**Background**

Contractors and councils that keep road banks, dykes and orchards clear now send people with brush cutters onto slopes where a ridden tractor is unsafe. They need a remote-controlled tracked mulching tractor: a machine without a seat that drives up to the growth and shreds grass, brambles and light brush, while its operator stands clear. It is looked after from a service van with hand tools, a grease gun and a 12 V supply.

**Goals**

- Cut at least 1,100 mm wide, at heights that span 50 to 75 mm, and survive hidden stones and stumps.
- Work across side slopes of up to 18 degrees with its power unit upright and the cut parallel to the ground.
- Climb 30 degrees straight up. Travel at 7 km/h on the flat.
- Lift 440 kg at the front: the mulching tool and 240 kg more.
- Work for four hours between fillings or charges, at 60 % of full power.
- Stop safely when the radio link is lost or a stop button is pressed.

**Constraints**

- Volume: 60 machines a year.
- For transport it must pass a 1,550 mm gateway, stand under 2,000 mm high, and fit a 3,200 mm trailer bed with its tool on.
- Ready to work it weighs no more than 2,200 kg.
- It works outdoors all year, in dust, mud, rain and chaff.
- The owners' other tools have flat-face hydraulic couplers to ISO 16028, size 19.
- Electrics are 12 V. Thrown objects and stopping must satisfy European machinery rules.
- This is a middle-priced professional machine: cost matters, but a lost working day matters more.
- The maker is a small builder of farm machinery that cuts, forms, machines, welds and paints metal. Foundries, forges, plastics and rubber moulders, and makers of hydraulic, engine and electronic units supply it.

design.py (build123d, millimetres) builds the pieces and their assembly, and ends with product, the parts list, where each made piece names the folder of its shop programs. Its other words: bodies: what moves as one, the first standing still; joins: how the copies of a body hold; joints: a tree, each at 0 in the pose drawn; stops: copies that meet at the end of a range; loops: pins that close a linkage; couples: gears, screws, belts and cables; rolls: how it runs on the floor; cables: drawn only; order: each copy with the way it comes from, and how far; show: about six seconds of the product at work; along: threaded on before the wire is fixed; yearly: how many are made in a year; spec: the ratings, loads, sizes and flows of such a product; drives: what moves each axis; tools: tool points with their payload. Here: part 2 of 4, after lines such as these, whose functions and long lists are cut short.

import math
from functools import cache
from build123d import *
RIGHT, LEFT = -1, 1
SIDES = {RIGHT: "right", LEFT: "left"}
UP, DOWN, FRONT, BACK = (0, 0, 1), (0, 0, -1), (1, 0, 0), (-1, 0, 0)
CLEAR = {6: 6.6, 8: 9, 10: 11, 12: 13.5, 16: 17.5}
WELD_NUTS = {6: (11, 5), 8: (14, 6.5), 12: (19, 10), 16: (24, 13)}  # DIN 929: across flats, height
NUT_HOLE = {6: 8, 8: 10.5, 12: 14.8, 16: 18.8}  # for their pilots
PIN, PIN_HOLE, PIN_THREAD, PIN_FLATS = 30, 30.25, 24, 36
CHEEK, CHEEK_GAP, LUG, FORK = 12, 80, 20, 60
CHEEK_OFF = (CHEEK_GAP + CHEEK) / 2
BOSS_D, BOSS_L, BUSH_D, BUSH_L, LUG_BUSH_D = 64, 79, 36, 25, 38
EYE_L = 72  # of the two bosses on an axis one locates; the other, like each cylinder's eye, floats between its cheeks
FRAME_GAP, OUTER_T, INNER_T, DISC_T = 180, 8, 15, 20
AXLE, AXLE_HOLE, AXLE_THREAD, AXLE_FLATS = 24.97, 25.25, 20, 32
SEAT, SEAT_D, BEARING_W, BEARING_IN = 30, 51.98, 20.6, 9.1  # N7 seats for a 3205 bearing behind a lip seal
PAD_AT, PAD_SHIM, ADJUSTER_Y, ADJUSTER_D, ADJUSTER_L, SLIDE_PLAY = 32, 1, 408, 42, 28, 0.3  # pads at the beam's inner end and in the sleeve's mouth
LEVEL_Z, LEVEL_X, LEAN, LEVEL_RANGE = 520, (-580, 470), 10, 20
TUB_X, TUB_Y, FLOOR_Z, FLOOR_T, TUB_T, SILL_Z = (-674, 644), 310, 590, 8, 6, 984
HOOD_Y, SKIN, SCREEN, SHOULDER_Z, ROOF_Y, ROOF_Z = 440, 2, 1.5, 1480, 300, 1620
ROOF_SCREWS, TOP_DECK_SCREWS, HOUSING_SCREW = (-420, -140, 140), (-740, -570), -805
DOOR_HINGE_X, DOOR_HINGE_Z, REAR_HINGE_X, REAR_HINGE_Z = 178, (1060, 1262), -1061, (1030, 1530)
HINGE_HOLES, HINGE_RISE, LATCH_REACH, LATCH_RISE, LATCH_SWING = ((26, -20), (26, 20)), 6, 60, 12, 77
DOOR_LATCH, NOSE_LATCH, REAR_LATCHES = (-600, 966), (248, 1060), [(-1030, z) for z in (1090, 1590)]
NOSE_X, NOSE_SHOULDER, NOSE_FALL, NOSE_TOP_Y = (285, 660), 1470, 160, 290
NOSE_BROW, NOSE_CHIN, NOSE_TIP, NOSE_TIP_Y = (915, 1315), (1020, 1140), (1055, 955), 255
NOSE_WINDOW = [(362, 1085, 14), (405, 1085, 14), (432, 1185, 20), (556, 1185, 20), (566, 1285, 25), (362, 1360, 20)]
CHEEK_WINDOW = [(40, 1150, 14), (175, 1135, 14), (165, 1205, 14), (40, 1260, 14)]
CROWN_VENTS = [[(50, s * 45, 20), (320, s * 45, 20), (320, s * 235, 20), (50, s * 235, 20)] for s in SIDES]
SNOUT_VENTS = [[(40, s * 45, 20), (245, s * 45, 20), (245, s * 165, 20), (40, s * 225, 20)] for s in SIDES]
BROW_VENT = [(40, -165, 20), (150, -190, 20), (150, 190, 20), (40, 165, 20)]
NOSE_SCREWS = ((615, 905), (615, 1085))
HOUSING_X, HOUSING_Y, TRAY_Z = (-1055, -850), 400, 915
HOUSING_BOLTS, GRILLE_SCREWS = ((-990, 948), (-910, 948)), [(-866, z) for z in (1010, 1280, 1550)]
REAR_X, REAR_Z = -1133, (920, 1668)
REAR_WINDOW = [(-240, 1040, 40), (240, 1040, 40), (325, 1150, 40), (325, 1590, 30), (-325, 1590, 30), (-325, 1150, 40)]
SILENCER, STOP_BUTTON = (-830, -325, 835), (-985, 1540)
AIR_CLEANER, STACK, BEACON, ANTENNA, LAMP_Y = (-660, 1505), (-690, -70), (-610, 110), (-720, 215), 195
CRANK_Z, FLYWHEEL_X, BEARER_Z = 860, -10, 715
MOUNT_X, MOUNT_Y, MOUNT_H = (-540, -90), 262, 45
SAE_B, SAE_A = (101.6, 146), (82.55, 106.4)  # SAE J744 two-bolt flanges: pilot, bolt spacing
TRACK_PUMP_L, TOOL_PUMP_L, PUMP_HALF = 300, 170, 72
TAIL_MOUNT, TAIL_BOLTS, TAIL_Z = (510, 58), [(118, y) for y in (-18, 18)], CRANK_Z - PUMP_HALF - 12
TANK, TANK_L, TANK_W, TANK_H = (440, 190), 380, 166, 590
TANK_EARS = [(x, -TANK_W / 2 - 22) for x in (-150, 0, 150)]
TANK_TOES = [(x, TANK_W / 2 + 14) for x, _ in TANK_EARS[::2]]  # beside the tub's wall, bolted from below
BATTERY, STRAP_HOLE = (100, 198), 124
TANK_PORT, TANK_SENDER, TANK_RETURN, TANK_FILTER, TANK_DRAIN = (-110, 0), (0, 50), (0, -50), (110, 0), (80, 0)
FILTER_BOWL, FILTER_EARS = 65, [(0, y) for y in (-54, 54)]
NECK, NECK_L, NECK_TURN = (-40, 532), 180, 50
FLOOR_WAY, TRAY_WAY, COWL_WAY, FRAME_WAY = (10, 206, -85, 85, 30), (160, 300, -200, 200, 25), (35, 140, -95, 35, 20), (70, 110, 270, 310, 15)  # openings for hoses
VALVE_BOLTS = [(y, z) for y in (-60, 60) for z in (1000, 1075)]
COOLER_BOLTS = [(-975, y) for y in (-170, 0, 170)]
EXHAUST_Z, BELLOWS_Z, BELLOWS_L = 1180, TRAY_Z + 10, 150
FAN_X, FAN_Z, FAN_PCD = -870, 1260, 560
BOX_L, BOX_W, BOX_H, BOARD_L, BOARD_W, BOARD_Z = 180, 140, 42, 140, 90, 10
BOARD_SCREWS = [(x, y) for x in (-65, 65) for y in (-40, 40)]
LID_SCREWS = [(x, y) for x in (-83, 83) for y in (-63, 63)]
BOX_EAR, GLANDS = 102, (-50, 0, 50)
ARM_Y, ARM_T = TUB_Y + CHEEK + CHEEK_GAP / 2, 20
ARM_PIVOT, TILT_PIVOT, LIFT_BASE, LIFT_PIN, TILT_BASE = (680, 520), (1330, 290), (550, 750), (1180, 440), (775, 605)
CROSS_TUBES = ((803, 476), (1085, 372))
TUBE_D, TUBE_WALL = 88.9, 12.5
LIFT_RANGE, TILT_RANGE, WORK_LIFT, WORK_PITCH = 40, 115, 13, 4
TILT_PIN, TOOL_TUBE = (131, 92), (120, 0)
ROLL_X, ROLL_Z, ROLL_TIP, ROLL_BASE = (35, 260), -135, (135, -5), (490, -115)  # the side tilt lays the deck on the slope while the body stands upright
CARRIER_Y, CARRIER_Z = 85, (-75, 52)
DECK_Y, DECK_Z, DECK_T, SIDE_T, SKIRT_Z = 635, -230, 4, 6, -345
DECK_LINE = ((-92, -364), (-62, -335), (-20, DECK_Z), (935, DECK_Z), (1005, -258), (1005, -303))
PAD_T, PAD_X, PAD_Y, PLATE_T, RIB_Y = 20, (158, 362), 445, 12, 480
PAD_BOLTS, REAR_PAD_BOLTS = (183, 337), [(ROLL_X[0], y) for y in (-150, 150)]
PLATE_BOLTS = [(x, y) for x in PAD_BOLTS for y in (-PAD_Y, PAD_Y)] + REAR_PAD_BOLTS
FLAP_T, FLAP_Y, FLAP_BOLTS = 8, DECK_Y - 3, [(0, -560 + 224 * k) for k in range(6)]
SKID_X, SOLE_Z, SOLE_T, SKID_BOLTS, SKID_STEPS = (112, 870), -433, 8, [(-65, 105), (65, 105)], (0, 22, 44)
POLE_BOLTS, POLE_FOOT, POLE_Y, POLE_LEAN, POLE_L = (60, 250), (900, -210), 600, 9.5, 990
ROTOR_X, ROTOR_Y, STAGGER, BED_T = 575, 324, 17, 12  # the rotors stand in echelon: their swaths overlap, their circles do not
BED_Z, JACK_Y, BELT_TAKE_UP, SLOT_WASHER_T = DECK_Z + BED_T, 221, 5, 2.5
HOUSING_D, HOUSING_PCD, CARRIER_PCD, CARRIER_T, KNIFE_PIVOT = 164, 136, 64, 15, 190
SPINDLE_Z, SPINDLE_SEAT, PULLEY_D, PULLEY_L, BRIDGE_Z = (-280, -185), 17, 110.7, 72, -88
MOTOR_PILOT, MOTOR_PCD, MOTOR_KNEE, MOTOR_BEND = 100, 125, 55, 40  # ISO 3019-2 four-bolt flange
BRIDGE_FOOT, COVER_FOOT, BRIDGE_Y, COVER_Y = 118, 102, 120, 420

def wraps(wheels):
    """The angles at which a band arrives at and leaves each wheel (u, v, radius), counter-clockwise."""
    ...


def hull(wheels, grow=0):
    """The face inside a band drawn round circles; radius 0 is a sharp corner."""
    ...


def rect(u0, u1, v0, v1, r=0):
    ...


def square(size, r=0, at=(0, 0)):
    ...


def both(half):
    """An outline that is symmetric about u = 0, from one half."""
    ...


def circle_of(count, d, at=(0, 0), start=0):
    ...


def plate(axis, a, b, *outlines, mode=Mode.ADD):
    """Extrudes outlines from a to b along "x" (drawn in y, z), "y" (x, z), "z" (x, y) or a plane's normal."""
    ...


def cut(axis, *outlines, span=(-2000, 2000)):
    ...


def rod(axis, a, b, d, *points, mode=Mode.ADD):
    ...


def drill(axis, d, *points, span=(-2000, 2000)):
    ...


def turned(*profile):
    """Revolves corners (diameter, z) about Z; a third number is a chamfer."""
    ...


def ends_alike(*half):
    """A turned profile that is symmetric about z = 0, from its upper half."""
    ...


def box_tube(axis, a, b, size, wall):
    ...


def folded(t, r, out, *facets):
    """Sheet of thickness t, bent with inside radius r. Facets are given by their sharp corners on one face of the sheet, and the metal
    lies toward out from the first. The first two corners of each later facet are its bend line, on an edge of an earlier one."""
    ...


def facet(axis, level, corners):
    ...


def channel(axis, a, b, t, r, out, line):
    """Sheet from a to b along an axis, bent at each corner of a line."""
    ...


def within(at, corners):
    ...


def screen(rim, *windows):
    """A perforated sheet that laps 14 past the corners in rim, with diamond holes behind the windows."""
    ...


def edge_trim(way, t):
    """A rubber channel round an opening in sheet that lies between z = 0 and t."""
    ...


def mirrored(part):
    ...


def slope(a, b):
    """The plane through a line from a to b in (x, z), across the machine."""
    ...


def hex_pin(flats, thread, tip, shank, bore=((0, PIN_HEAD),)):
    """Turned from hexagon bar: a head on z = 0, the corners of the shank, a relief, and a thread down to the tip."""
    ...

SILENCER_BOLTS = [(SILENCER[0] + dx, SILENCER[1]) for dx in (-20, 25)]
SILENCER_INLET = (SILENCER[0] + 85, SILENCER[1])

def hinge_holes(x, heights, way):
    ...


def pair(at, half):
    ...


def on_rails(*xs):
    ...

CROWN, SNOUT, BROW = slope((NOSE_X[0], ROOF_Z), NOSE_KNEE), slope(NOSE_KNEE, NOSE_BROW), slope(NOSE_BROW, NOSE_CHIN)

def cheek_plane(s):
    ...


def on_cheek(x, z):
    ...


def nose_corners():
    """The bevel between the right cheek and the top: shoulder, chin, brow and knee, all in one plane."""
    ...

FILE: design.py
def make_nose_saddle():
    (rear, front) = NOSE_X
    creases = [[(rear, y, z), (front, y, z - NOSE_FALL)] for y, z in both([(-HOOD_Y, NOSE_SHOULDER), (-NOSE_TOP_Y, ROOF_Z)])]
    skirts = {s: facet("y", s * HOOD_Y, [(front, 852), (rear, 930)]) for s in SIDES}
    with BuildPart() as p:
        folded(SKIN, 6, (0, -1, 0), creases[0] + skirts[RIGHT], *[a + b[::-1] for a, b in zip(creases, creases[1:])], creases[-1] + skirts[LEFT])
        cut("y", NOSE_WINDOW)
        cut(CROWN, *CROWN_VENTS, span=(-5, 5))
        drill("y", CLEAR[6], *NOSE_SCREWS, (NOSE_LATCH[0] + LATCH_REACH, NOSE_LATCH[1]))
    return p.part


@cache
def make_right_nose_cheek():
    bevel = nose_corners()
    with BuildPart() as p:
        folded(SKIN, 6, (0, -1, 0), [*bevel[:2], *[on_cheek(*c) for c in (NOSE_TIP, (1000, NOSE_TIP[1]), (975, 1060), (NOSE_X[1], 1120))]], bevel)
        cut(cheek_plane(RIGHT), CHEEK_WINDOW, span=(-5, 5))
    return p.part


def make_left_nose_cheek():
    return mirrored(make_right_nose_cheek())


def make_nose_front():
    _, chin, brow, knee = nose_corners()
    creases = [[c, (c.X, -c.Y, c.Z)] for c in (knee, brow, chin, on_cheek(*NOSE_TIP))]
    with BuildPart() as p:
        folded(SKIN, 6, UP, *[a + b[::-1] for a, b in zip(creases, creases[1:])])
        cut(SNOUT, *SNOUT_VENTS, span=(-5, 5))
        cut(BROW, BROW_VENT, span=(-5, 5))
    return p.part


def make_nose_screen():
    return screen(NOSE_WINDOW[:2] + NOSE_WINDOW[3:], NOSE_WINDOW)


def make_cheek_screen():
    return screen(CHEEK_WINDOW, CHEEK_WINDOW)


def twin_screen(right, left):
    return screen([right[3], right[2], left[2], left[3]], right, left)


def make_crown_screen():
    return twin_screen(*CROWN_VENTS)


def make_snout_screen():
    return twin_screen(*SNOUT_VENTS)


def make_brow_screen():
    return screen(BROW_VENT, BROW_VENT)


def make_cooler_housing():
    (rear, front), y = HOUSING_X, HOUSING_Y - 3
    side = [(rear, ROOF_Z), (-770, ROOF_Z), (-770, 1585), (front, 1570), (front, TRAY_Z + 8), (rear, TRAY_Z + 8)]
    with BuildPart() as p:
        folded(3, 6, UP, facet("z", ROOF_Z, rect(rear, -770, -y, y)), facet("y", -y, side), facet("y", y, side))
        drill("y", CLEAR[8], *HOUSING_BOLTS)
        drill("y", NUT_HOLE[6], *GRILLE_SCREWS)
        drill("y", NUT_HOLE[6], *hinge_holes(REAR_HINGE_X, REAR_HINGE_Z, 1), span=(0, 500))
        drill("y", NUT_HOLE[6], *REAR_LATCHES, *pair(STOP_BUTTON, 42), span=(-500, 0))
        drill("y", 20, STOP_BUTTON, span=(-500, 0))
        drill("z", CLEAR[6], *on_rails(HOUSING_SCREW))
    return p.part


def make_slotted_guard():
    field = [(-845, 985), (-668, 985), (-668, 1390), (-760, 1535), (-845, 1535)]
    grid = [(-838 + 16 * i, 1005 + 56 * j) for i in range(11) for j in range(10)]
    slots = [(x, z) for x, z in grid if within((x, z + 22), field) and abs(z - 1130 - 1.1 * (x + 838)) > 34]
    with BuildPart() as p:
        plate("y", -1, 1, [(-882, 970, 8), (-655, 970, 8), (-655, 1405, 20), (-755, 1565, 20), (-882, 1565, 8)])
        cut("y", *[hull([(x, z - 18, 4.5), (x, z + 18, 4.5)]) for x, z in slots])
        drill("y", CLEAR[6], *GRILLE_SCREWS)
    return p.part


def make_rear_door():
    (low, high), y, edge = REAR_Z, HOUSING_Y - SKIN, REAR_HINGE_X - 6
    with BuildPart() as p:
        folded(SKIN, 4, BACK, facet("x", REAR_X, rect(-y, y, low, high)),
               *[facet("z", z, [(REAR_X, 6 - y), (REAR_X, y - 6), (edge, y - 6), (edge, 6 - y)]) for z in REAR_Z],
               *[facet("y", s * y, [(REAR_X, low + 6), (REAR_X, high - 6), (x, high - 6), (x, low + 6)]) for s, x in ((RIGHT, HOUSING_X[0] - 0.1), (LEFT, edge))])
        cut("x", REAR_WINDOW)
        drill("y", CLEAR[6], *hinge_holes(REAR_HINGE_X, REAR_HINGE_Z, -1), span=(0, 500))
        drill("y", CLEAR[6], *[(x - LATCH_REACH, z) for x, z in REAR_LATCHES], span=(-500, 0))
    return p.part


def make_rear_screen():
    return screen(REAR_WINDOW, REAR_WINDOW)


def make_chaff_mesh():  # behind the cooler's intake screen; its weave is not drawn
    with BuildPart() as p:
        plate("z", 0, 0.6, hull([(*c[:2], 14) for c in REAR_WINDOW]))
    return p.part


CLEANER_BOLTS = [(AIR_CLEANER[0], y) for y in (-150, 25)]


def make_top_deck():
    with BuildPart() as p:
        plate("z", 0, 5, rect(-765, -545, -290, 290, 15))
        drill("z", CLEAR[6], *on_rails(*TOP_DECK_SCREWS))
        drill("z", CLEAR[8], *CLEANER_BOLTS)
        drill("z", 56, STACK)
        drill("z", NUT_HOLE[12], BEACON, ANTENNA)
    return p.part


SHIELD_BOLTS = [(10, 0), (85, 0)]


def make_exhaust_shield():
    line = [(-35, -76), (-78, -36), (-78, 36), (-35, 76)]
    slots = [hull([(x - 14, v, 5), (x + 14, v, 5)]) for x in range(-100, 101, 50) for v in (20, 42)]
    with BuildPart() as p:
        channel("x", -135, 135, SKIN, 10, (0, -1, -1), line)
        for s, (y, z), (far_y, far_z) in ((-1, line[1], line[0]), (1, line[2], line[3])):
            cut(Plane(origin=(0, y, z), x_dir=FRONT, z_dir=(0, z - far_z, far_y - y)), *slots, span=(-5, 5))
        drill("y", 48, (-80, 0))
        drill("y", CLEAR[8], *SHIELD_BOLTS)
    return p.part


# ---------------------------------------------------------------- arms and tool plate

ARM_OUTLINE = [(*ARM_PIVOT, 54), (1050, 378, 60), (*TILT_PIVOT, 54), (900, 445, 56)]


def make_lift_arm():
    with BuildPart() as p:
        plate("y", -ARM_T / 2, ARM_T / 2, hull(ARM_OUTLINE))
        drill("y", BOSS_D + 0.4, ARM_PIVOT, TILT_PIVOT)
    return p.part


def make_lift_lug():
    (x, z, r), (_, turn) = ARM_OUTLINE[2], wraps(ARM_OUTLINE)[2]
    root = [(x + r * math.cos(turn) - s * math.sin(turn), z + r * math.sin(turn) + s * math.cos(turn), 0) for s in (250, 115)]
    with BuildPart() as p:
        plate("y", -LUG / 2, LUG / 2, hull([*root, (*LIFT_PIN, 35)]))
        drill("y", LUG_BUSH_D, LIFT_PIN)
    return p.part


def make_cross_tube():
    with BuildPart() as p:
        rod("y", ARM_T / 2 - ARM_Y, ARM_Y - ARM_T / 2, TUBE_D)
        drill("y", TUBE_D - 2 * TUBE_WALL)
    return p.part


def make_tube_cap():
    with BuildPart() as p:
        rod("z", 0, 3, 76)
    return p.part


def make_tilt_lug():
    x, z = CROSS_TUBES[0]
    with BuildPart() as p:
        plate("y", -CHEEK / 2, CHEEK / 2, hull([(x - 62, z + 4, 0), (x + 62, z + 4, 0), (*TILT_BASE, 34)]))
        drill("y", TUBE_D + 0.4, (x, z))
        drill("y", PIN_HOLE, TILT_BASE)
    return p.part


PLATE_TOP = DECK_Z + PAD_T + PLATE_T


def make_tool_cheek():
    with BuildPart() as p:
        plate("y", -CHEEK / 2, CHEEK / 2, hull([(0, 0, 45), (*TOOL_TUBE, 56)]))
        drill("y", PIN_HOLE)
        drill("y", TUBE_D + 0.4, TOOL_TUBE)
    return p.part


CARRIER_END = ARM_Y + CHEEK_OFF + CHEEK / 2


def make_carrier_tube():
    with BuildPart() as p:
        rod("y", -CARRIER_END, CARRIER_END, TUBE_D)
        drill("y", TUBE_D - 2 * TUBE_WALL)
    return p.part


def make_tilt_tower():
    rear, front, (low, high), (x, z) = ROLL_X[0] + LUG / 2, ROLL_X[1] - LUG / 2, CARRIER_Z, TILT_PIN
    with BuildPart() as p:
        plate("y", -LUG / 2, LUG / 2, [(rear, low), (front, low), (front, high), (x + 14, z + 35, 35), (x - 25, z + 35, 35), (rear + 10, 20, 10), (rear, 20)])
        drill("y", LUG_BUSH_D, TILT_PIN)
        drill("y", CLEAR[6], (200, 50), (220, -50), (65, -55))  # fixture holes
        drill("y", TUBE_D + 0.4, TOOL_TUBE)
    return p.part


def make_carrier_web():
    rear, front, (low, high) = ROLL_X[0] + LUG / 2, ROLL_X[1] - LUG / 2, CARRIER_Z
    with BuildPart() as p:
        plate("y", -5, 5, hull([(rear, low, 0), (front, low, 0), (front, high - 10, 0), (*TOOL_TUBE, 58), (rear, high - 10, 0)]))
        drill("y", TUBE_D + 0.4, TOOL_TUBE)
    return p.part


def carrier_lug(left):
    y, (low, high) = CARRIER_Y + 5, CARRIER_Z
    plate("x", -LUG / 2, LUG / 2, hull([(0, ROLL_Z, 50), left, (y, high - 10, 10), (-y, high - 10, 10), (-y, low, 10)]))
    drill("x", BOSS_D + 0.4, (0, ROLL_Z))


def make_rear_carrier_lug():
    with BuildPart() as p:
        carrier_lug((CARRIER_Y + 5, CARRIER_Z[0], 10))
    return p.part


def make_front_carrier_lug():
    with BuildPart() as p:
        carrier_lug((*ROLL_TIP, 35))
        drill("x", LUG_BUSH_D, ROLL_TIP)
        drill("x", CLEAR[6], (55, 25), (55, -70), (-55, -20))  # fixture holes
    return p.part


def make_tool_plate():
    (rear, front), edge, strip = PAD_X, PAD_Y + 27, CHEEK_OFF + 16
    half = [(ROLL_X[0] - strip, 190, 15), (ROLL_X[1] - strip, 190, 30), (ROLL_X[1] - strip, 400, 15), (rear, 420, 8), (rear, edge, 10),
            (front, edge, 10), (front, 420, 8), (ROLL_X[1] + strip, 400, 15)]
    with BuildPart() as p:
        plate("z", -PLATE_T, 0, half + [(x, -y, r) for x, y, r in reversed(half)])
        drill("z", CLEAR[16], *PLATE_BOLTS)
    return p.part


def make_rear_tool_bracket():
    with BuildPart() as p:
        plate("x", -CHEEK / 2, CHEEK / 2, hull([(-175, PLATE_TOP, 0), (175, PLATE_TOP, 0), (175, PLATE_TOP + 12, 0), (0, ROLL_Z, 42), (-175, PLATE_TOP + 12, 0)]))
        drill("x", PIN_HOLE, (0, ROLL_Z))
    return p.part


def make_front_tool_bracket():  # a beam from pad to pad, which carries the front pivot and the cylinder's base
    (y, z), back = ROLL_BASE, ROLL_Z + 7
    with BuildPart() as p:
        plate("x", -CHEEK / 2, CHEEK / 2, [(-455, PLATE_TOP), (455, PLATE_TOP), (462, z - 35, 12), (y + 35, z - 35, 34), (y + 35, z + 35, 34), (y - 30, z + 35, 30), (y - 100, back, 60),
                                           (75, back, 40), (20, ROLL_Z + 42, 40), (-20, ROLL_Z + 42, 40), (-75, back, 40), (-200, back, 100), (-455, PLATE_TOP + 25)])
        drill("x", PIN_HOLE, (0, ROLL_Z), ROLL_BASE)
    return p.part


# ---------------------------------------------------------------- deck

REAR_LIP, FRONT_LIP = slope(*DECK_LINE[:2]).location * Pos(14, 0), slope(*DECK_LINE[-2:]).location * Pos(31, 0)  # the flaps' rows of bolts
DRIVE_LINE = Pos(ROTOR_X, 0, 0) * Rot(0, 0, STAGGER)
ROTORS = [(0, s * ROTOR_Y) for s in SIDES]
BRIDGE_BOLTS = [(s * BRIDGE_FOOT, y) for s in SIDES for y in (-85, 85)]
MOTOR_BOLTS = circle_of(4, MOTOR_PCD, start=45)
COVER_BOLTS = [(s * COVER_FOOT, y) for s in SIDES for y in (160, 340)]
SKIDS = [Pos(x, 0, SOLE_Z + x * math.tan(math.radians(WORK_PITCH))) * Rot(0, -WORK_PITCH, 0) for x in SKID_X]
SKID_HOLES = [tuple((skid * Pos(x, 0, z)).position)[::2] for skid in SKIDS for x, z in SKID_BOLTS]
POLE = Pos(POLE_FOOT[0], 0, POLE_FOOT[1]) * Rot(0, POLE_LEAN, 0)


def on_pole(along, across=0):
    at = (POLE * Pos(across, 0, along)).position
    return at.X, at.Z


def make_deck_shell():
    with BuildPart() as p:
        channel("y", -DECK_Y, DECK_Y, DECK_T, 10, DOWN, DECK_LINE)
        drill(Plane(DRIVE_LINE), 180, *ROTORS)
        for lip in (REAR_LIP, FRONT_LIP):
            drill(Plane(lip), CLEAR[8], *FLAP_BOLTS, span=(-10, 10))
    return p.part


def make_deck_side():
    with BuildPart() as p:
        plate("y", -SIDE_T / 2, SIDE_T / 2, [(-180, -425, 5), (-160, -437, 5), (-40, SKIRT_Z, 60), (1000, SKIRT_Z, 40), (1078, -292, 12), (940, DECK_Z + 10, 40),
                                             (265, DECK_Z + 10, 40), (190, -195, 40), (-35, -158, 30)])
        drill("y", NUT_HOLE[12], *SKID_HOLES)
    return p.part


def make_deck_beam():
    with BuildPart() as p:
        box_tube("y", 32 - POLE_Y, POLE_Y - 32, 40, 3)
    return p.part


def make_deck_rib():
    with BuildPart() as p:
        plate("y", -6, 6, [(0, 0), (830, 0), (830, 32), (420, 70, 100), (200, 70, 100), (0, 32)])
    return p.part


def make_hitch_pad():
    with BuildPart() as p:
        plate("z", 0, PAD_T, rect(*PAD_X, PAD_Y - RIB_Y, RIB_Y - PAD_Y, 10))
        drill("z", 16, *[(x, 0) for x in PAD_BOLTS])
    return p.part


def make_rear_hitch_pad():
    with BuildPart() as p:
        plate("y", -RIB_Y, RIB_Y, rect(-30, 30, -PAD_T / 2, PAD_T / 2))
        drill("z", 16, *[(0, y) for _, y in REAR_PAD_BOLTS])
    return p.part


def make_rear_flap():  # it stops what the knives throw, and gives way to stubs
    with BuildPart() as p:
        plate("z", 0, FLAP_T, rect(-122, 14, -FLAP_Y, FLAP_Y, 4))
        drill("z", CLEAR[8], *FLAP_BOLTS)
    return p.part


def make_front_flap():  # a slit curtain that reaches below the knives
    with BuildPart() as p:
        plate("z", 0, FLAP_T, rect(-14, 73, -FLAP_Y, FLAP_Y, 4))
        drill("z", CLEAR[8], *FLAP_BOLTS)
        cut("z", *[hull([(24, y, 2), (80, y, 2)]) for y in range(-504, 505, 112)])
    return p.part


def make_flap_strip():
    with BuildPart() as p:
        plate("y", -FLAP_Y, FLAP_Y, rect(-12.5, 12.5, -4, 4))
        drill("z", 8, *FLAP_BOLTS)
    return p.part


SOLE_LINE = [(-130, SOLE_T + 40), (-90, SOLE_T), (90, SOLE_T), (130, SOLE_T + 40)]


def make_skid():  # four of them carry the deck; their holes set the leading knives 36, 58 or 80 above the ground
    heel, rear, front, toe = SOLE_LINE
    with BuildPart() as p:
        plate("y", -5, 5, [heel, (*rear, 24), (*front, 24), toe, (toe[0], 174, 12), (heel[0], 174, 12)])
        drill("y", CLEAR[12], *[(x, z + step) for x, z in SKID_BOLTS for step in SKID_STEPS])
    return p.part


def make_skid_sole():
    with BuildPart() as p:
        channel("y", -20, 20, SOLE_T, 24, DOWN, SOLE_LINE)
    return p.part


def make_pole_bracket():
    with BuildPart() as p:
        plate("y", -6, 6, [(770, DECK_Z), (925, DECK_Z), (*on_pole(300, 22), 10), (*on_pole(300, -45), 10), (725, 45, 20)])
        drill("y", 12, *[on_pole(z) for z in POLE_BOLTS])
    return p.part


def make_push_pole():
    with BuildPart() as p:
        box_tube("z", 0, POLE_L, 40, 3)
        drill("y", CLEAR[12], *[(0, z) for z in POLE_BOLTS])
        drill("y", 20.5, *[(0, z) for z in POLE_BOLTS], span=(0, 20))
    return p.part


def make_spindle_bed():  # the housings slide in its slots to tension the belts
    def slot(d, x, y):
        return hull([(x, y - BELT_TAKE_UP, d / 2), (x, y + BELT_TAKE_UP, d / 2)])

    line, half = Plane(DRIVE_LINE), [(0, RIB_Y), (-212, RIB_Y), (-212, 220)]
    with BuildPart() as p:
        plate("z", 0, BED_T, [(ROTOR_X + s * x, s * y, 20) for s in SIDES for x, y in half])
        cut(line, rect(-75, 75, -JACK_Y, JACK_Y, 30))
        for s, at in zip(SIDES, ROTORS):
            cut(line, slot(92.6, *at), *[slot(CLEAR[12], *bolt) for bolt in circle_of(4, HOUSING_PCD, at, 45)])
            drill(line, 8, *[(x, s * y) for x, y in COVER_BOLTS])
        drill(line, 8, *BRIDGE_BOLTS)
    return p.part


def make_jack_lug():
    with BuildPart() as p:
        plate("y", -7.5, 7.5, [(-22, 0), (22, 0), (22, 38, 10), (-22, 38, 10)])
        drill("y", 12, (0, BED_T + 7))
    return p.part


def make_spindle_housing():
    """The lower 6207 is tight in an N7 seat and locates the spindle; the upper one slides in an H7 seat, with 0.3 of end float."""
    (low, high), tight, sliding = SPINDLE_Z, 71.98, 72.02
    with BuildPart() as p:
        turned((63, low + SPINDLE_SEAT), (tight, low + SPINDLE_SEAT), (tight, low, 1), (92, low, 1), (92, BED_Z), (HOUSING_D, BED_Z, 1), (HOUSING_D, BED_Z + 14, 1),
               (92, BED_Z + 14), (92, high, 1), (sliding, high, 1), (sliding, high - SPINDLE_SEAT - 0.3), (63, high - SPINDLE_SEAT - 0.3))
        drill("z", 12, *circle_of(4, HOUSING_PCD, start=45))
    return p.part


SPINDLE_TOP, KEY_Z, KEY_L = SPINDLE_Z[1] + PULLEY_L - 1, SPINDLE_Z[1] + PULLEY_L / 2, 50


def key_outline(width):
    return hull([(0, KEY_Z - KEY_L / 2 + 4, width / 2), (0, KEY_Z + KEY_L / 2 - 4, width / 2)])


def make_rotor_spindle():
    (low, high), top = SPINDLE_Z, SPINDLE_TOP
    with BuildPart() as p:
        turned((0, low - 31), (30, low - 31, 1), (30, low - 25), (90, low - 25, 1), (90, low - 4, 1), (44, low - 4), (44, low), (35.01, low), (35.01, high - 1, 1),
               (29.98, high - 1), (29.98, top, 1), (12, top), (12, top - 25), (10.2, top - 25), (10.2, top - 30), (0, top - 33))
        drill("z", 12, *circle_of(4, CARRIER_PCD, start=45))
        cut("x", key_outline(8), span=(11, 20))  # DIN 6885 keyseat
    return p.part


def make_spindle_spacer():
    with BuildPart() as p:
        turned(*[(d, z, 0.5) for d, z in rect(35.4, 44, SPINDLE_Z[0] + SPINDLE_SEAT, SPINDLE_Z[1] - SPINDLE_SEAT)])
    return p.part


def make_spindle_key():
    with BuildPart() as p:
        plate("x", 11, 18, key_outline(8))
    return p.part


KNIFE_T, KNIFE_HEEL, KNIFE_EDGE, KNIFE_TIP, KNIFE_BEVEL = 8, 30, 42, 120, 35
KNIFE_JOURNAL, KNIFE_SHANK, KNIFE_FLATS, KNIFE_PLAY = 30, 21, 41, 0.3


def make_knife_carrier():
    with BuildPart() as p:
        plate("z", -CARRIER_T, 0, hull([(-KNIFE_PIVOT, 0, 36), (0, 0, 78), (KNIFE_PIVOT, 0, 36), (0, 0, 78)]))
        drill("z", 30.4)
        drill("z", CLEAR[12], *circle_of(4, CARRIER_PCD, start=45))
        drill("z", KNIFE_SHANK, *pair((0, 0), KNIFE_PIVOT))
    return p.part


def make_knife():
    """It hangs on one bolt and is held out by its speed; from a stone or stump it folds back, and can turn right round."""
    run = KNIFE_T / math.tan(math.radians(KNIFE_BEVEL))
    with BuildPart() as p:
        plate("z", 0, KNIFE_T, [(0, -KNIFE_HEEL), (KNIFE_TIP, -KNIFE_HEEL), (KNIFE_TIP, KNIFE_EDGE), (50, KNIFE_EDGE), (35, KNIFE_HEEL), (0, KNIFE_HEEL)])
        rod("z", 0, KNIFE_T, 2 * KNIFE_HEEL)
        cut("x", [(KNIFE_EDGE, 1), (KNIFE_EDGE, KNIFE_T + 1), (KNIFE_EDGE - run, KNIFE_T + 1)])
        drill("z", KNIFE_JOURNAL + 2 * KNIFE_PLAY)
    return p.part


def make_knife_bolt():  # a shoulder bolt: the knife turns on its journal, and its plain shank fits the carrier
    shoulder = -KNIFE_T - 2 * KNIFE_PLAY
    with BuildPart() as p:
        hex_pin(KNIFE_FLATS, AXLE_THREAD, 52, [(KNIFE_JOURNAL, 0), (KNIFE_JOURNAL, shoulder), (KNIFE_SHANK - 0.05, shoulder), (KNIFE_SHANK - 0.05, shoulder - CARRIER_T + 3.5),
                                               (AXLE_THREAD, shoulder - CARRIER_T + 2)])
    return p.part


def hat(foot):
    top = BRIDGE_Z - 6 - BED_Z
    return [(-foot - 18, 0), (-82, 0), (-82, top), (82, top), (82, 0), (foot + 18, 0)]


def make_motor_bridge():
    with BuildPart() as p:
        channel("y", -BRIDGE_Y, BRIDGE_Y, 6, 8, UP, hat(BRIDGE_FOOT))
        drill("z", MOTOR_PILOT + 0.4)
        drill("z", CLEAR[10], *MOTOR_BOLTS)
        drill("z", CLEAR[8], *BRIDGE_BOLTS)
        drill("x", NUT_HOLE[8], *[(y, z - BED_Z) for y, z in COWL_BOLTS])
    return p.part


def make_belt_cover():
    with BuildPart() as p:
        channel("y", BRIDGE_Y + 4, COVER_Y, SKIN, 4, UP, hat(COVER_FOOT))
        drill("z", CLEAR[8], *COVER_BOLTS)
    return p.part


def make_belt_cover_end():
    with BuildPart() as p:
        plate("y", COVER_Y, COVER_Y + SKIN, both([(83, 2), (83, BRIDGE_Z - 5 - BED_Z, 5)]))
    return p.part


COWL_LINE = [(-88, -150), (-88, -75), (-116, 100), (98, 72), (88, -75), (88, -150)]
COWL_BOLTS = pair((0, BED_Z + 85), 70)


def make_motor_cowl():
    with BuildPart() as p:
        channel("y", -BRIDGE_Y, BRIDGE_Y, 3, 6, UP, COWL_LINE[2:])
        drill("x", CLEAR[8], *COWL_BOLTS)
    return p.part


def make_motor_cowl_back():
    with BuildPart() as p:
        channel("y", -BRIDGE_Y, BRIDGE_Y, 3, 6, BACK, COWL_LINE[:3])
        cut(slope(*COWL_LINE[1:3]), rect(*COWL_WAY), span=(-10, 10))
        drill("x", CLEAR[8], *COWL_BOLTS)
    return p.part


def make_motor_cowl_side():
    with BuildPart() as p:
        plate("y", -1.5, 1.5, [(-90, -74), (-90, BRIDGE_Z + 1), (90, BRIDGE_Z + 1), (90, -74), (99.5, 73.5, 7), (-118, 102, 7)])
    return p.part


def make_spindle_pulley():  # without flanges, so that its belt slips on from above; the hub bears on the inner ring only
    hub = PULLEY_L / 2
    with BuildPart() as p:
        turned(*ends_alike((30, hub), (44, hub), (44, hub - 2), (PULLEY_D, hub - 2, 1)))
        cut("z", rect(0, 18.3, -4, 4))
    return p.part


def make_motor_pulley():  # its flanges guide both belts
    hub = PULLEY_L / 2
    with BuildPart() as p:
        turned(*ends_alike((30, hub), (118, hub), (118, hub - 2), (PULLEY_D, hub - 2), (PULLEY_D, 1), (118, 1)))
    return p.part


def make_rotor_belt():
    wheels = [(0, 0, PULLEY_D / 2), (0, ROTOR_Y, PULLEY_D / 2)]
    with BuildPart() as p:
        plate("z", -15, 15, hull(wheels, 3))
        cut("z", hull(wheels))
    return p.part


def sae_flange(axis, a, b, size, hole):
    """A two-bolt flange with its ears along the first coordinate."""
    pilot, spacing = size
    plate(axis, a, b, hull([(-spacing / 2, 0, 15), (0, -1, pilot / 2 + 7), (spacing / 2, 0, 15), (0, 1, pilot / 2 + 7)]))
    drill(axis, hole, *pair((0, 0), spacing / 2), span=(a, b))


MOTOR_BARREL = Pos(0, 0, MOTOR_KNEE) * Rot(MOTOR_BEND, 0, 0)
MOTOR_PORTS = [tuple((MOTOR_BARREL * Pos(0, s * 24, 62)).position)[1:] for s in SIDES]
MOTOR_DRAIN = (15, 66)
MOTOR_BRAKE = tuple((MOTOR_BARREL * Pos(0, 0, 63)).position)[1:]


def make_deck_motor_case():
    with BuildPart() as p:
        plate("z", 0, 20, square(118, 12))
        drill("z", CLEAR[10], *MOTOR_BOLTS)
        turned((0, -23), (60, -23), (60, -9), (MOTOR_PILOT, -9, 1), (MOTOR_PILOT, 0), (94, 0), (94, MOTOR_KNEE + 30, 12), (0, MOTOR_KNEE + 30))
        rod(Plane(MOTOR_BARREL), 0, 42, 80)
        plate(Plane(MOTOR_BARREL), 42, 85, square(98, 14))
        rod("x", -62, -30, 32, *MOTOR_PORTS)
        rod("x", -55, -30, 20, MOTOR_DRAIN)
        rod("x", 40, 75, 36, MOTOR_BRAKE)  # brake valve
        drill("z", 30.1, span=(-23, 0))
        drill("z", 70, span=(0, 45))
    return p.part


def make_deck_motor_shaft():  # a keyed end of 30 x 50, whose shoulder lies 25 from the flange
    with BuildPart() as p:
        rod("z", -75, 1, 30)
        rod("z", 0.1, 44.9, 69.9)
    return p.part


# ---------------------------------------------------------------- hydraulic cylinders

CYLINDERS = {"Widening": (50, 175, 375), "Levelling": (50, 270, 840), "Lift": (63, 150, 560), "Tilt": (63, 280, 494), "Side tilt": (50, 120, 318)}  # bore, stroke, length when shut, without stop rings
STOP_RINGS = {"Levelling": (13, 12), "Side tilt": (5, 3)}  # in the barrel's base and behind its gland: the piston meets them at the ends of the axis's range


def barrel(kind):
    """From the base pin along Z; the pin lies along Y and the ports face X."""
    (bore, stroke, _), (base_ring, gland_ring) = CYLINDERS[kind], STOP_RINGS.get(kind, (0, 0))
    with BuildPart() as p:
        turned((0, 20), (bore + 10, 20, 4), (bore + 10, stroke + 100, 2), (0, stroke + 100))
        rod("y", -EYE_L / 2, EYE_L / 2, 52)
        rod("x", 0, bore / 2 + 20, 22, (0, 55), (0, stroke + 70))
        if kind == "Levelling":  # its load-holding valve stands in a block on the barrel
            plate("x", 15, bore / 2 + 35, rect(-22, 22, 85, 160, 3))
            rod("y", -38, 38, 20, (bore / 2 + 20, 105), (bore / 2 + 20, 140))
        drill("y", PIN + 0.04)
        drill("z", bore, span=(45 + base_ring, stroke + 75 - gland_ring))
        drill("z", 32.1, span=(50, stroke + 100))
    return p.part


def piston_rod(kind):
    """From the fork's pin along -Z."""
    bore, _, shut = CYLINDERS[kind]
    with BuildPart() as p:
        plate("y", -FORK / 2, FORK / 2, hull([(-21, -75, 0), (21, -75, 0), (0, 0, 28)]))
        cut("x", rect(-LUG / 2 - 0.5, LUG / 2 + 0.5, -60, 40))
        drill("y", PIN + 0.04)
        rod("z", 75 - shut, -75, 32)
        rod("z", 45 - shut, 75 - shut, bore - 0.1)
    return p.part


def make_widening_barrel():
    return barrel("Widening")


def make_widening_rod():
    return piston_rod("Widening")


def make_levelling_barrel():
    return barrel("Levelling")


def make_levelling_rod():
    return piston_rod("Levelling")


def make_lift_barrel():
    return barrel("Lift")


def make_lift_rod():
    return piston_rod("Lift")


def make_tilt_barrel():
    return barrel("Tilt")


def make_tilt_rod():
    return piston_rod("Tilt")


def make_side_tilt_barrel():
    return barrel("Side tilt")


def make_side_tilt_rod():
    return piston_rod("Side tilt")


# ---------------------------------------------------------------- engine, hydraulics and electrics

def make_diesel_engine():
    """About the crankshaft, from the pump pad backward."""
    feet = [(x - FLYWHEEL_X, s * MOUNT_Y) for x in MOUNT_X for s in SIDES]
    foot = BEARER_Z + MOUNT_H - CRANK_Z
    with BuildPart() as p:
        plate("x", -590, -100, both([(135, -95), (135, 60, 30), (110, 110, 30), (110, 262)]))  # block
        plate("x", -550, -150, both([(95, -220, 25), (120, -95)]))  # sump
        plate("z", 262, 360, rect(-585, -105, -118, 118, 15))  # head
        plate("x", -565, -125, both([(90, 360), (80, 430, 25)]))  # rocker cover
        rod("z", 430, 452, 50, (-500, 0))
        rod("x", -100, -14, 356)  # SAE 5 flywheel housing
        rod("x", -14, 0, 200)
        rod("x", -14, -7, 17, *circle_of(8, 333.4, start=22.5))
        plate("x", -618, -590, hull([(0, 0, 90), (20, 190, 75)]))  # gear case
        plate("x", -645, -618, hull([(0, 0, 65), (168, 230, 34), (0, 215, 50)]))  # belt guard
        rod("x", -618, -470, 125, (168, 230))  # alternator
        rod("x", -290, -100, 88, (172, 30))  # starter
        rod("y", -225, -130, 85, (-380, 10))  # oil filter
        plate("x", -540, -150, rect(-170, -118, 280, 335, 14), rect(118, 175, 300, 355, 14))  # manifolds
        rod("x", -425, -375, 115, (-215, 320))  # turbocharger
        rod("x", -375, -345, 60, (-215, 320))
        rod("x", -345, -300, 125, (-215, 320))
        plate("z", 100, 215, rect(-440, -310, 105, 190, 12))  # injection pump
        plate("z", foot, foot + 12, *[rect(x - 30, x + 30, -MOUNT_Y - 24, MOUNT_Y + 24, 20) for x, y in feet if y > 0])
        drill("z", CLEAR[12], *feet, span=(foot, foot + 12))
        drill("x", SAE_B[0] + 0.05, span=(-12, 0))
        drill("x", 22.3, span=(-45, 0))
        drill("x", 12, *pair((0, 0), SAE_B[1] / 2), span=(-26, 0))
    return p.part


def make_engine_mount():
    """A steel bell reaches over the rubber cone and limits its travel."""
    with BuildPart() as p:
        turned((0, -18), (12, -18), (12, 0), (62, 0), (62, 4), (50, 6), (50, 10), (62, 10), (62, MOUNT_H, 4), (12, MOUNT_H), (12, MOUNT_H - 15), (0, MOUNT_H - 15))
    return p.part


def piston_pump(length, sections, pad, thread, foot=()):
    with BuildPart() as p:
        plate("x", 14, length - 22, rect(-54, 54, -PUMP_HALF, PUMP_HALF, 22))
        sae_flange("x", 0, 14, SAE_B, CLEAR[12])
        sae_flange("x", length - 22, length, pad, thread)
        rod("x", -9, 0, SAE_B[0])
        rod("x", -41, -9, 22.2)
        for x in sections:
            plate("z", PUMP_HALF, 112, rect(x - 30, x + 30, -36, 36, 6))  # servo valve and its two coils
            rod("y", -84, 84, 34, (x, 93))
        drill("x", pad[0] + 0.05, span=(length - 11, length))
        drill("x", 22.3, span=(length - 45, length))
        for at in foot:
            drill("z", 10, at, span=(-PUMP_HALF, 18 - PUMP_HALF))
    return p.part


def make_track_pump():
    return piston_pump(TRACK_PUMP_L, (80, 210), SAE_B, 12)


def make_tool_pump():
    return piston_pump(TOOL_PUMP_L, (55,), SAE_A, 10, TAIL_BOLTS)


def make_gear_pump():
    with BuildPart() as p:
        plate("x", 12, 160, rect(-38, 38, -62, 46, 20))
        sae_flange("x", 0, 12, SAE_A, CLEAR[10])
        rod("x", -6, 0, SAE_A[0])
        rod("x", -32, -6, 22.2)
    return p.part


def make_valve_block():
    sections = range(-150, 201, 50)
    with BuildPart() as p:
        plate("y", sections[0] - 25, sections[-1] + 25, rect(0, 105, 975, 1100, 6))
        plate("x", 105, 150, *[rect(y - 22, y + 22, 1045, 1095, 6) for y in sections])
        rod("x", 105, 120, 20, *[(y, z) for y in sections for z in (995, 1025)])
        drill("x", 8, *VALVE_BOLTS, span=(0, 16))
    return p.part


def make_oil_filter():
    with BuildPart() as p:
        turned((0, -22), (16, -22), (16, 0), (100, 0, 3), (100, 55, 3), (92, 55), (92, 225, 12), (0, 225))
    return p.part


def make_accumulator():
    with BuildPart() as p:
        turned((0, -22), (16, -22), (16, 0), (50, 0), (50, 35), (112, 35, 26), (112, 175, 30), (24, 175), (24, 195), (0, 195))
    return p.part

def tank_wall(*holes):
    x, y = TANK_L / 2 - 3, TANK_W / 2 - 3
    with BuildPart() as p:
        channel("z", 0, TANK_H, 3, 6, (0, -1, 0), [(-x - 2, -y), (x, -y), (x, y)])
        for at in holes:
            drill("x", 39, at)
    return p.part


def make_tank_wall():
    return tank_wall()


def make_tank_filler_wall():
    return tank_wall(NECK)


def make_tank_base():
    with BuildPart() as p:
        plate("z", 0, 5, rect(-TANK_L / 2 - 6, TANK_L / 2 + 6, -TANK_W / 2 - 6, TANK_W / 2 + 6, 8))
        plate("z", 0, 5, *[rect(x - 15, x + 15, y - 14, y + 30, 8) for x, y in TANK_EARS])
        plate("z", 0, 5, *[rect(x - 15, x + 15, y - 30, y + 11, 8) for x, y in TANK_TOES])
        drill("z", CLEAR[8], *TANK_EARS)
        drill("z", NUT_HOLE[8], *TANK_TOES)
        drill("z", NUT_HOLE[16], TANK_DRAIN)
    return p.part


def make_tank_baffle():
    x, y = TANK_L / 2 - 3, TANK_W / 2 - 3
    with BuildPart() as p:
        plate("z", 0, 3, both([(x - 30, -y), (x, 30 - y), (x, y - 30), (x - 30, y)]))
        drill("z", 70, TANK_PORT, TANK_FILTER)
        drill("z", 30, TANK_SENDER, TANK_RETURN)
    return p.part


def tank_top():
    plate("z", 0, 5, rect(-TANK_L / 2 - 5, TANK_L / 2 + 5, -TANK_W / 2 - 5, TANK_W / 2 + 5, 8))
    drill("z", 43, TANK_PORT)
    drill("z", NUT_HOLE[16], TANK_SENDER, TANK_RETURN)


def make_tank_top():
    with BuildPart() as p:
        tank_top()
    return p.part


def make_oil_tank_top():  # the return filter's opening also serves to clean the tank
    with BuildPart() as p:
        tank_top()
        drill("z", FILTER_BOWL + 1, TANK_FILTER)
        drill("z", NUT_HOLE[8], *[(TANK_FILTER[0], y) for _, y in FILTER_EARS])
    return p.part


def make_port_boss():  # M42 x 2 for the pick-up, which seals on the tank top
    with BuildPart() as p:
        plate("z", 0, 20, square(76, 15))
        drill("z", 42)
    return p.part


def make_filler_neck():
    with BuildPart() as p:
        turned(*rect(39, 45, -30, NECK_L))
        cut("y", [(-40, -40), (40, -40), (40, 40)])
    return p.part


def make_filler_cap():
    with BuildPart() as p:
        turned((0, 0), (45, 0), (45, -15), (62, -15, 2), (62, 20, 5), (0, 20))
    return p.part


def pick_up(bore, *head):
    turned((bore, 20 - TANK_H), (bore + 4, 20 - TANK_H), (bore + 4, -25), (42, -25), (42, 0), (54, 0), (54, 22), (bore + 6, 22), *head)


def make_oil_pickup():
    with BuildPart() as p:
        pick_up(32, (44, 28), (44, 76, 6), (0, 76), (0, 70), (32, 70))
        rod("y", 0, 32, 38, (0, 50))
        drill("z", 32, span=(0, 70))
        drill("y", 30, (0, 50), span=(0, 32))
    return p.part


def make_fuel_pickup():
    with BuildPart() as p:
        pick_up(8, (14, 30), (8, 30))
    return p.part


def make_return_pipe():
    with BuildPart() as p:
        turned((10, 80 - TANK_H), (12, 80 - TANK_H), (12, -18), (16, -18), (16, 0), (28, 0), (28, 24, 3), (0, 24), (0, 20), (10, 20))
        drill("x", 9, (0, 13), span=(0, 14))
    return p.part


def make_level_sender():
    with BuildPart() as p:
        turned((0, 30 - TANK_H), (10, 30 - TANK_H), (10, -18), (16, -18), (16, 0), (36, 0), (36, 18, 3), (0, 18))
    return p.part


def make_return_filter():
    with BuildPart() as p:
        turned((0, 80 - TANK_H), (28, 80 - TANK_H), (28, -150), (FILTER_BOWL, -150, 8), (FILTER_BOWL, 0), (76, 0), (76, 62, 4), (30, 62), (30, 72), (0, 72))
        plate("z", 0, 8, hull([(*FILTER_EARS[0], 12), (0, 0, 42), (*FILTER_EARS[1], 12), (0, 0, 42)]))
        rod("x", -46, 46, 32, (0, 37))
        drill("z", CLEAR[8], *FILTER_EARS)
    return p.part


def make_drain_plug():
    with BuildPart() as p:
        hexagon(22, 0, 8)
        rod("z", -12, 0, 16)
    return p.part


def make_cooler():
    with BuildPart() as p:
        plate("x", -1030, -920, rect(-365, 365, TRAY_Z + 5, 1585, 12))
        plate("x", -920, FAN_X, rect(-330, 330, 965, 1560, 30))
        drill("x", 510, (0, FAN_Z), span=(-918, FAN_X))
        cut("x", *[rect(y - 5, y + 5, 985, 1525) for y in range(-330, 331, 22)], span=(-1030, -1022))
        drill("z", 12, *COOLER_BOLTS, span=(TRAY_Z, TRAY_Z + 30))
        drill("x", 8, *circle_of(4, FAN_PCD, (0, FAN_Z), 45), span=(FAN_X - 16, FAN_X))
    return p.part


def make_fan_motor():
    with BuildPart() as p:
        turned((504, 0), (590, 0), (590, 4), (512, 4), (512, 50), (504, 50))
        plate("z", 42, 50, rect(-254, 254, -9, 9))
        plate("z", 42, 50, rect(-9, 9, -254, 254))
        for d in range(146, 500, 28):  # finger guard
            turned(*rect(d, d + 8, 45, 49))
        rod("z", 36, 100, 125)
        drill("z", 16.05, span=(36, 80))
        drill("z", CLEAR[8], *circle_of(4, FAN_PCD, start=45))
    return p.part


def make_fan_impeller():
    with BuildPart() as p:
        rod("z", -12, 35.9, 140)
        rod("z", 35.9, 79.9, 16)
        with Locations((0, 0, 12)), PolarLocations(152, 7):
            Box(186, 76, 3, rotation=(28, 0, 0))
    return p.part


def make_silencer():
    top = TRAY_Z - SILENCER[2]
    bolts = [(x - SILENCER[0], 0) for x, _ in SILENCER_BOLTS]
    with BuildPart() as p:
        rod("x", -125, 125, 128)
        plate("z", 50, top, rect(-38, 43, -16, 16, 6))
        rod("z", 40, top + 30, 46, (SILENCER_INLET[0] - SILENCER[0], 0))
        rod("y", -112, -40, 44, (-80, 0))
        rod("y", -78, -50, 22, *SHIELD_BOLTS)
        drill("y", 38, (-80, 0), span=(-112, -30))
        drill("y", 8, *SHIELD_BOLTS, span=(-78, -60))
        drill("z", 8, *bolts, span=(top - 15, top))
    return p.part


def make_exhaust_bellows():  # lets the engine move on its mounts; the lagging hides its corrugations
    with BuildPart() as p:
        turned((46, 0), (52, 0), (52, 20), (66, 27), (66, BELLOWS_L - 27), (52, BELLOWS_L - 20), (52, BELLOWS_L), (46, BELLOWS_L))
    return p.part


def make_air_cleaner():
    x, z = AIR_CLEANER
    with BuildPart() as p:
        rod("y", -190, 130, 150, AIR_CLEANER)
        rod("y", -205, -165, 162, AIR_CLEANER)
        plate("z", z, ROOF_Z, *[square(36, 6, at) for at in CLEANER_BOLTS])
        rod("z", z, ROOF_Z + 45, 52, STACK)
        drill("z", 8, *CLEANER_BOLTS, span=(ROOF_Z - 15, ROOF_Z))
    return p.part


def make_precleaner():
    with BuildPart() as p:
        turned((52, -28), (62, -28), (62, 5), (132, 12), (132, 62), (140, 62), (140, 70), (60, 84), (0, 84), (0, 0), (52, 0))
    return p.part


def make_battery():
    with BuildPart() as p:  # EN 50342 size L1
        plate("y", -87.5, 87.5, rect(-103.5, 103.5, 0, 190, 5))
        cut("z", rect(-110, -50, -90, -35), rect(50, 110, -90, -35), span=(168, 190))
        rod("z", 168, 187, 18, *pair((0, -60), 78))
    return p.part


def make_terminal_boot():
    with BuildPart() as p:
        turned((17.6, 0), (38, 0), (38, 25, 4), (12, 25), (12, 19), (17.6, 19))
    return p.part


def make_battery_stop():
    with BuildPart() as p:
        plate("x", -60, 60, square(10))
    return p.part


def make_battery_strap():
    with BuildPart() as p:
        channel("y", -18, 18, 3, 3, UP, [(140, 0), (103.7, 0), (103.7, 190), (60, 190)])
        drill("z", CLEAR[8], (STRAP_HOLE, 0))
    return p.part


def eared_case(length, width, height, ear):
    """A sealed case with two screw ears."""
    plate("z", 0, height, rect(-length / 2, length / 2, -width / 2, width / 2, 8))
    plate("z", 0, 4, rect(-ear - 9, ear + 9, -12, 12, 6))
    drill("z", CLEAR[6], *pair((0, 0), ear))


def make_radio_receiver():
    with BuildPart() as p:
        eared_case(120, 150, 52, 72)
    return p.part


def make_fuse_box():
    with BuildPart() as p:
        eared_case(120, 110, 50, 72)
    return p.part


def make_inclinometer():
    with BuildPart() as p:
        eared_case(62, 48, 28, 42)
    return p.part


def make_battery_isolator():
    with BuildPart() as p:
        eared_case(62, 62, 36, 42)
        plate("z", 36, 54, rect(-7, 7, -26, 26, 5))
    return p.part


def make_emergency_stop_button():
    with BuildPart() as p:
        eared_case(64, 64, 34, 42)
        turned((0, 34), (24, 34), (24, 46), (42, 46), (42, 60, 6), (0, 60))
    return p.part


def case_hollow(grow=0):
    x, y = BOX_L / 2 - 8, BOX_W / 2 - 8
    return hull([(u, v, 3) for u, v in both([(x - 18, -y), (x, 18 - y), (x, y - 18), (x - 18, y)])], grow)


def make_controller_case():
    with BuildPart() as p:
        eared_case(BOX_L, BOX_W, BOX_H, BOX_EAR)
        cut("z", case_hollow(), span=(3, BOX_H))
        cut("z", case_hollow(3.2), span=(BOX_H - 2, BOX_H))
        rod("z", 3, BOARD_Z, 7, *BOARD_SCREWS)
        drill("z", 2.3, *LID_SCREWS, span=(BOX_H - 10, BOX_H))
        drill("z", 2.3, *BOARD_SCREWS, span=(1.4, BOARD_Z))
        drill("y", 16.4, *[(at, 25) for at in GLANDS], span=(-BOX_W / 2, 6 - BOX_W / 2))
    return p.part


def make_controller_gasket():
    with BuildPart() as p:  # closed-cell foam, which the lid squeezes from 3 to 2
        plate("z", 0, 3, case_hollow(3.2))
        cut("z", case_hollow())
    return p.part


def make_controller_lid():
    with BuildPart() as p:
        plate("z", 0, 3, rect(-BOX_L / 2, BOX_L / 2, -BOX_W / 2, BOX_W / 2, 8))
        drill("z", 3.4, *LID_SCREWS)
    return p.part


def make_controller_board():
    with BuildPart() as p:
        plate("z", 0, 1.6, rect(-BOARD_L / 2, BOARD_L / 2, -BOARD_W / 2, BOARD_W / 2))
        drill("z", 3.2, *BOARD_SCREWS)
    return p.part


# ---------------------------------------------------------------- fittings and standard parts

def make_beacon():
    with BuildPart() as p:
        turned((0, -16), (12, -16), (12, 0), (28, 0), (28, 45), (112, 55), (112, 66), (98, 82), (90, 140, 12), (0, 140))
    return p.part


def make_antenna():
    with BuildPart() as p:
        turned((0, -16), (12, -16), (12, 0), (30, 0), (26, 18), (12, 26), (8, 110, 2), (0, 110))
    return p.part


def make_work_lamp():
    with BuildPart() as p:
        turned((0, -8), (6, -8), (6, 0), (40, 0), (70, 16), (70, 42, 2), (60, 42), (60, 39), (0, 39))
    return p.part


def make_hose_coupler():
    with BuildPart() as p:  # ISO 16028 flat face, size 19
        turned((0, -22), (30, -22), (30, 0), (38, 0), (38, 40), (46, 40, 2), (46, 85, 2), (32, 85), (32, 125), (0, 125))
        plate("z", 0, 16, circle_of(6, 50))
    return p.part


def hinge_leaf(way, *knuckles):
    """The leaf lies on z = 0 with its pin along Y."""
    plate("z", 0, 3, rect(*sorted((way * 7, way * 40)), -35, 35, 2))
    for a, b in knuckles:
        plate("y", a, b, rect(*sorted((0, way * 10)), 0.5, 3))
        rod("y", a, b, 11.6, (0, HINGE_RISE))
    drill("z", CLEAR[6], *[(way * x, y) for x, y in HINGE_HOLES])


def make_hinge_fixed_leaf():
    with BuildPart() as p:
        hinge_leaf(1, (-35, -15.1), (15.1, 35))
        rod("y", -20, 20, 6, (0, HINGE_RISE))
    return p.part


def make_hinge_door_leaf():
    with BuildPart() as p:
        hinge_leaf(-1, (-15, 15))
        drill("y", 6.1, (0, HINGE_RISE))
    return p.part


def make_latch_bracket():
    with BuildPart() as p:
        plate("z", 0, 19, square(22, 4))
        cut("x", rect(-7, 7, 3, 20))
        rod("y", -7, 7, 5, (0, LATCH_RISE))
        rod("z", -8, 0, 6)
    return p.part


def make_hood_latch():
    with BuildPart() as p:
        rod("y", -6.9, 6.9, 15, (0, LATCH_RISE))
        rod("x", 0, LATCH_REACH + 32, 10, (0, LATCH_RISE))
        rod("x", LATCH_REACH + 6, LATCH_REACH + 18, 18, (0, LATCH_RISE))
        rod("y", -26, 26, 13, (LATCH_REACH + 34, LATCH_RISE))
        drill("y", 5.1, (0, LATCH_RISE))
    return p.part


def make_latch_keeper():
    with BuildPart() as p:
        plate("x", -8, 8, rect(-12, 12, 0, 19))
        cut("x", rect(-3.5, 3.5, 12, 20))
        drill("x", 10, (0, LATCH_RISE))
        rod("z", -11, 0, 6)
    return p.part


def make_door_buffer():
    with BuildPart() as p:
        turned((0, 0), (16, 0), (16, -4, 1.3), (0, -4))
    return p.part


def hexagon(across_flats, a, b):
    """A hexagon with its corners chamfered at both faces."""
    corners = across_flats / math.cos(math.pi / 6)
    land = 0.06 * across_flats
    turned((0, a), (across_flats - 0.1, a), (corners + 0.1, a + land), (corners + 0.1, b - land), (across_flats - 0.1, b), (0, b))
    plate("z", a, b, circle_of(6, corners), mode=Mode.INTERSECT)


def hex_bolt(d, length):
    across_flats, head = {8: (13, 5.3), 10: (16, 6.4), 12: (18, 7.5), 16: (24, 10)}[d]
    with BuildPart() as p:
        hexagon(across_flats, 0, head)
        turned((0, 0), (d, 0), (d, -length, 0.6), (0, -length))
    return p.part


def make_bolt_m8x12():
    return hex_bolt(8, 12)


def make_bolt_m8x16():
    return hex_bolt(8, 16)


def make_bolt_m8x20():
    return hex_bolt(8, 20)


def make_bolt_m10x25():
    return hex_bolt(10, 25)


def make_bolt_m10x40():
    return hex_bolt(10, 40)


def make_bolt_m12x20():
    return hex_bolt(12, 20)


def make_bolt_m12x25():
    return hex_bolt(12, 25)


def make_bolt_m12x30():
    return hex_bolt(12, 30)


def make_bolt_m12x35():
    return hex_bolt(12, 35)


def make_bolt_m12x55():
    return hex_bolt(12, 55)


def make_bolt_m16x30():
    return hex_bolt(16, 30)


def make_bolt_m16x40():
    return hex_bolt(16, 40)


def make_bolt_m16x45():
    return hex_bolt(16, 45)


def make_panel_screw():
    with BuildPart() as p:
        turned((0, 3.3), (4.4, 3.3), (7.6, 2.4), (9.5, 1.3), (10.5, 0.5), (10.5, 0), (6, 0), (6, -12, 0.6), (0, -12))
        cut("z", circle_of(6, 4.3), span=(1.3, 4))
    return p.part


def make_case_screw():
    with BuildPart() as p:
        turned((0, 2.4), (5.5, 2.4, 1), (5.5, 0), (2.9, 0), (2.9, -7.2), (0.6, -9.5), (0, -9.5))
    return p.part


def lock_nut(d, across_flats, body, height):
    with BuildPart() as p:
        hexagon(across_flats, 0, body)
        turned((0, body), (0.94 * across_flats, body), (0.8 * across_flats, height), (0, height))
        drill("z", d)
    return p.part


def make_pin_nut():
    return lock_nut(PIN_THREAD, 36, 21.5, 28.7)


def make_panel_nut():
    return lock_nut(6, 10, 5.2, 7)


def make_lock_nut_m20():
    return lock_nut(20, 30, 18, 24)


def make_motor_nut():
    return lock_nut(10, 16, 8.4, 11.4)


def make_idler_nut():
    with BuildPart() as p:
        hexagon(30, 0, 10)
        drill("z", AXLE_THREAD)
    return p.part


def make_plate_rivet():
    with BuildPart() as p:
        turned((0, 2.4), (3, 2.1), (5.6, 1.2), (7, 0), (4, 0), (4, -9.5), (7, -9.5), (5.6, -10.7), (3, -11.6), (0, -11.9))
    return p.part


def plain_nut(d, across_flats, height):
    with BuildPart() as p:
        plate("z", 0, height, circle_of(6, across_flats / math.cos(math.pi / 6)))
        if d in NUT_HOLE:
            rod("z", -0.8, 0, NUT_HOLE[d] - 0.1)
        drill("z", d)
    return p.part


def make_weld_nut_m6():
    return plain_nut(6, *WELD_NUTS[6])


def make_weld_nut_m8():
    return plain_nut(8, *WELD_NUTS[8])


def make_weld_nut_m12():
    return plain_nut(12, *WELD_NUTS[12])


def make_weld_nut_m16():
    return plain_nut(16, *WELD_NUTS[16])


def make_bulkhead_nut():
    return plain_nut(30, 41, 12)


def make_adjuster_nut():
    return plain_nut(ADJUSTER_D, 55, 10)


def make_floor_edge_trim():
    return edge_trim(FLOOR_WAY, FLOOR_T)


def make_tray_edge_trim():
    return edge_trim(TRAY_WAY, 3)


def make_cowl_edge_trim():
    return edge_trim(COWL_WAY, 3)


def make_frame_edge_trim():
    return edge_trim(FRAME_WAY, INNER_T)


def ring(inside, outside, width):
    with BuildPart() as p:
        turned(*rect(inside, outside, 0, width))
    return p.part


def make_axle_washer():
    return ring(21, 60, 4)


def make_idler_washer():
    return ring(21, 37, 3)


def make_case_washer():
    return ring(6.4, 12, 1.6)


def make_pole_sleeve():
    return ring(14, 20, 37)


def make_slot_washer():  # bridges a slot in the spindle bed
    return ring(13, 24, SLOT_WASHER_T)


def make_pulley_washer():
    return ring(13.5, 44, 4)


def make_wheel_bearing_inner():
    return ring(25, 33.6, BEARING_W)


def make_wheel_bearing_outer():
    return ring(33.7, 52, BEARING_W)


def make_wheel_seal():
    with BuildPart() as p:
        turned((36, 0), (52, 0), (52, 7), (34, 7), (31.4, 5), (36, 2))
    return p.part


def make_spindle_bearing_inner():
    return ring(35, 47, SPINDLE_SEAT)


def make_spindle_bearing_outer():
    return ring(47.1, 72, SPINDLE_SEAT)


def make_cable_gland():
    with BuildPart() as p:
        turned((10, -8), (16, -8), (16, 0), (15.2, 0), (15.2, 5.5), (21.2, 5.5), (21.2, 19.5), (15.2, 25), (10, 25))
        plate("z", 0, 3.5, circle_of(6, 21.9))
        drill("z", 10)
    return p.part


def make_gland_nut():
    with BuildPart() as p:
        plate("z", 0, 3, circle_of(6, 21.9))
        drill("z", 16)
    return p.part


# ---------------------------------------------------------------- where each copy goes, in the order of assembly

PLACES, BODIES, JOINS, JOINTS, LOOPS, COUPLES, STOPS, DRIVES, WHEELS = {}, {"chassis": []}, [], [], [], [], [], [], []
HERE = Location()
BODY = Pos(0, 0, LEVEL_Z) * Rot(-LEAN, 0, 0) * Pos(0, 0, -LEVEL_Z)
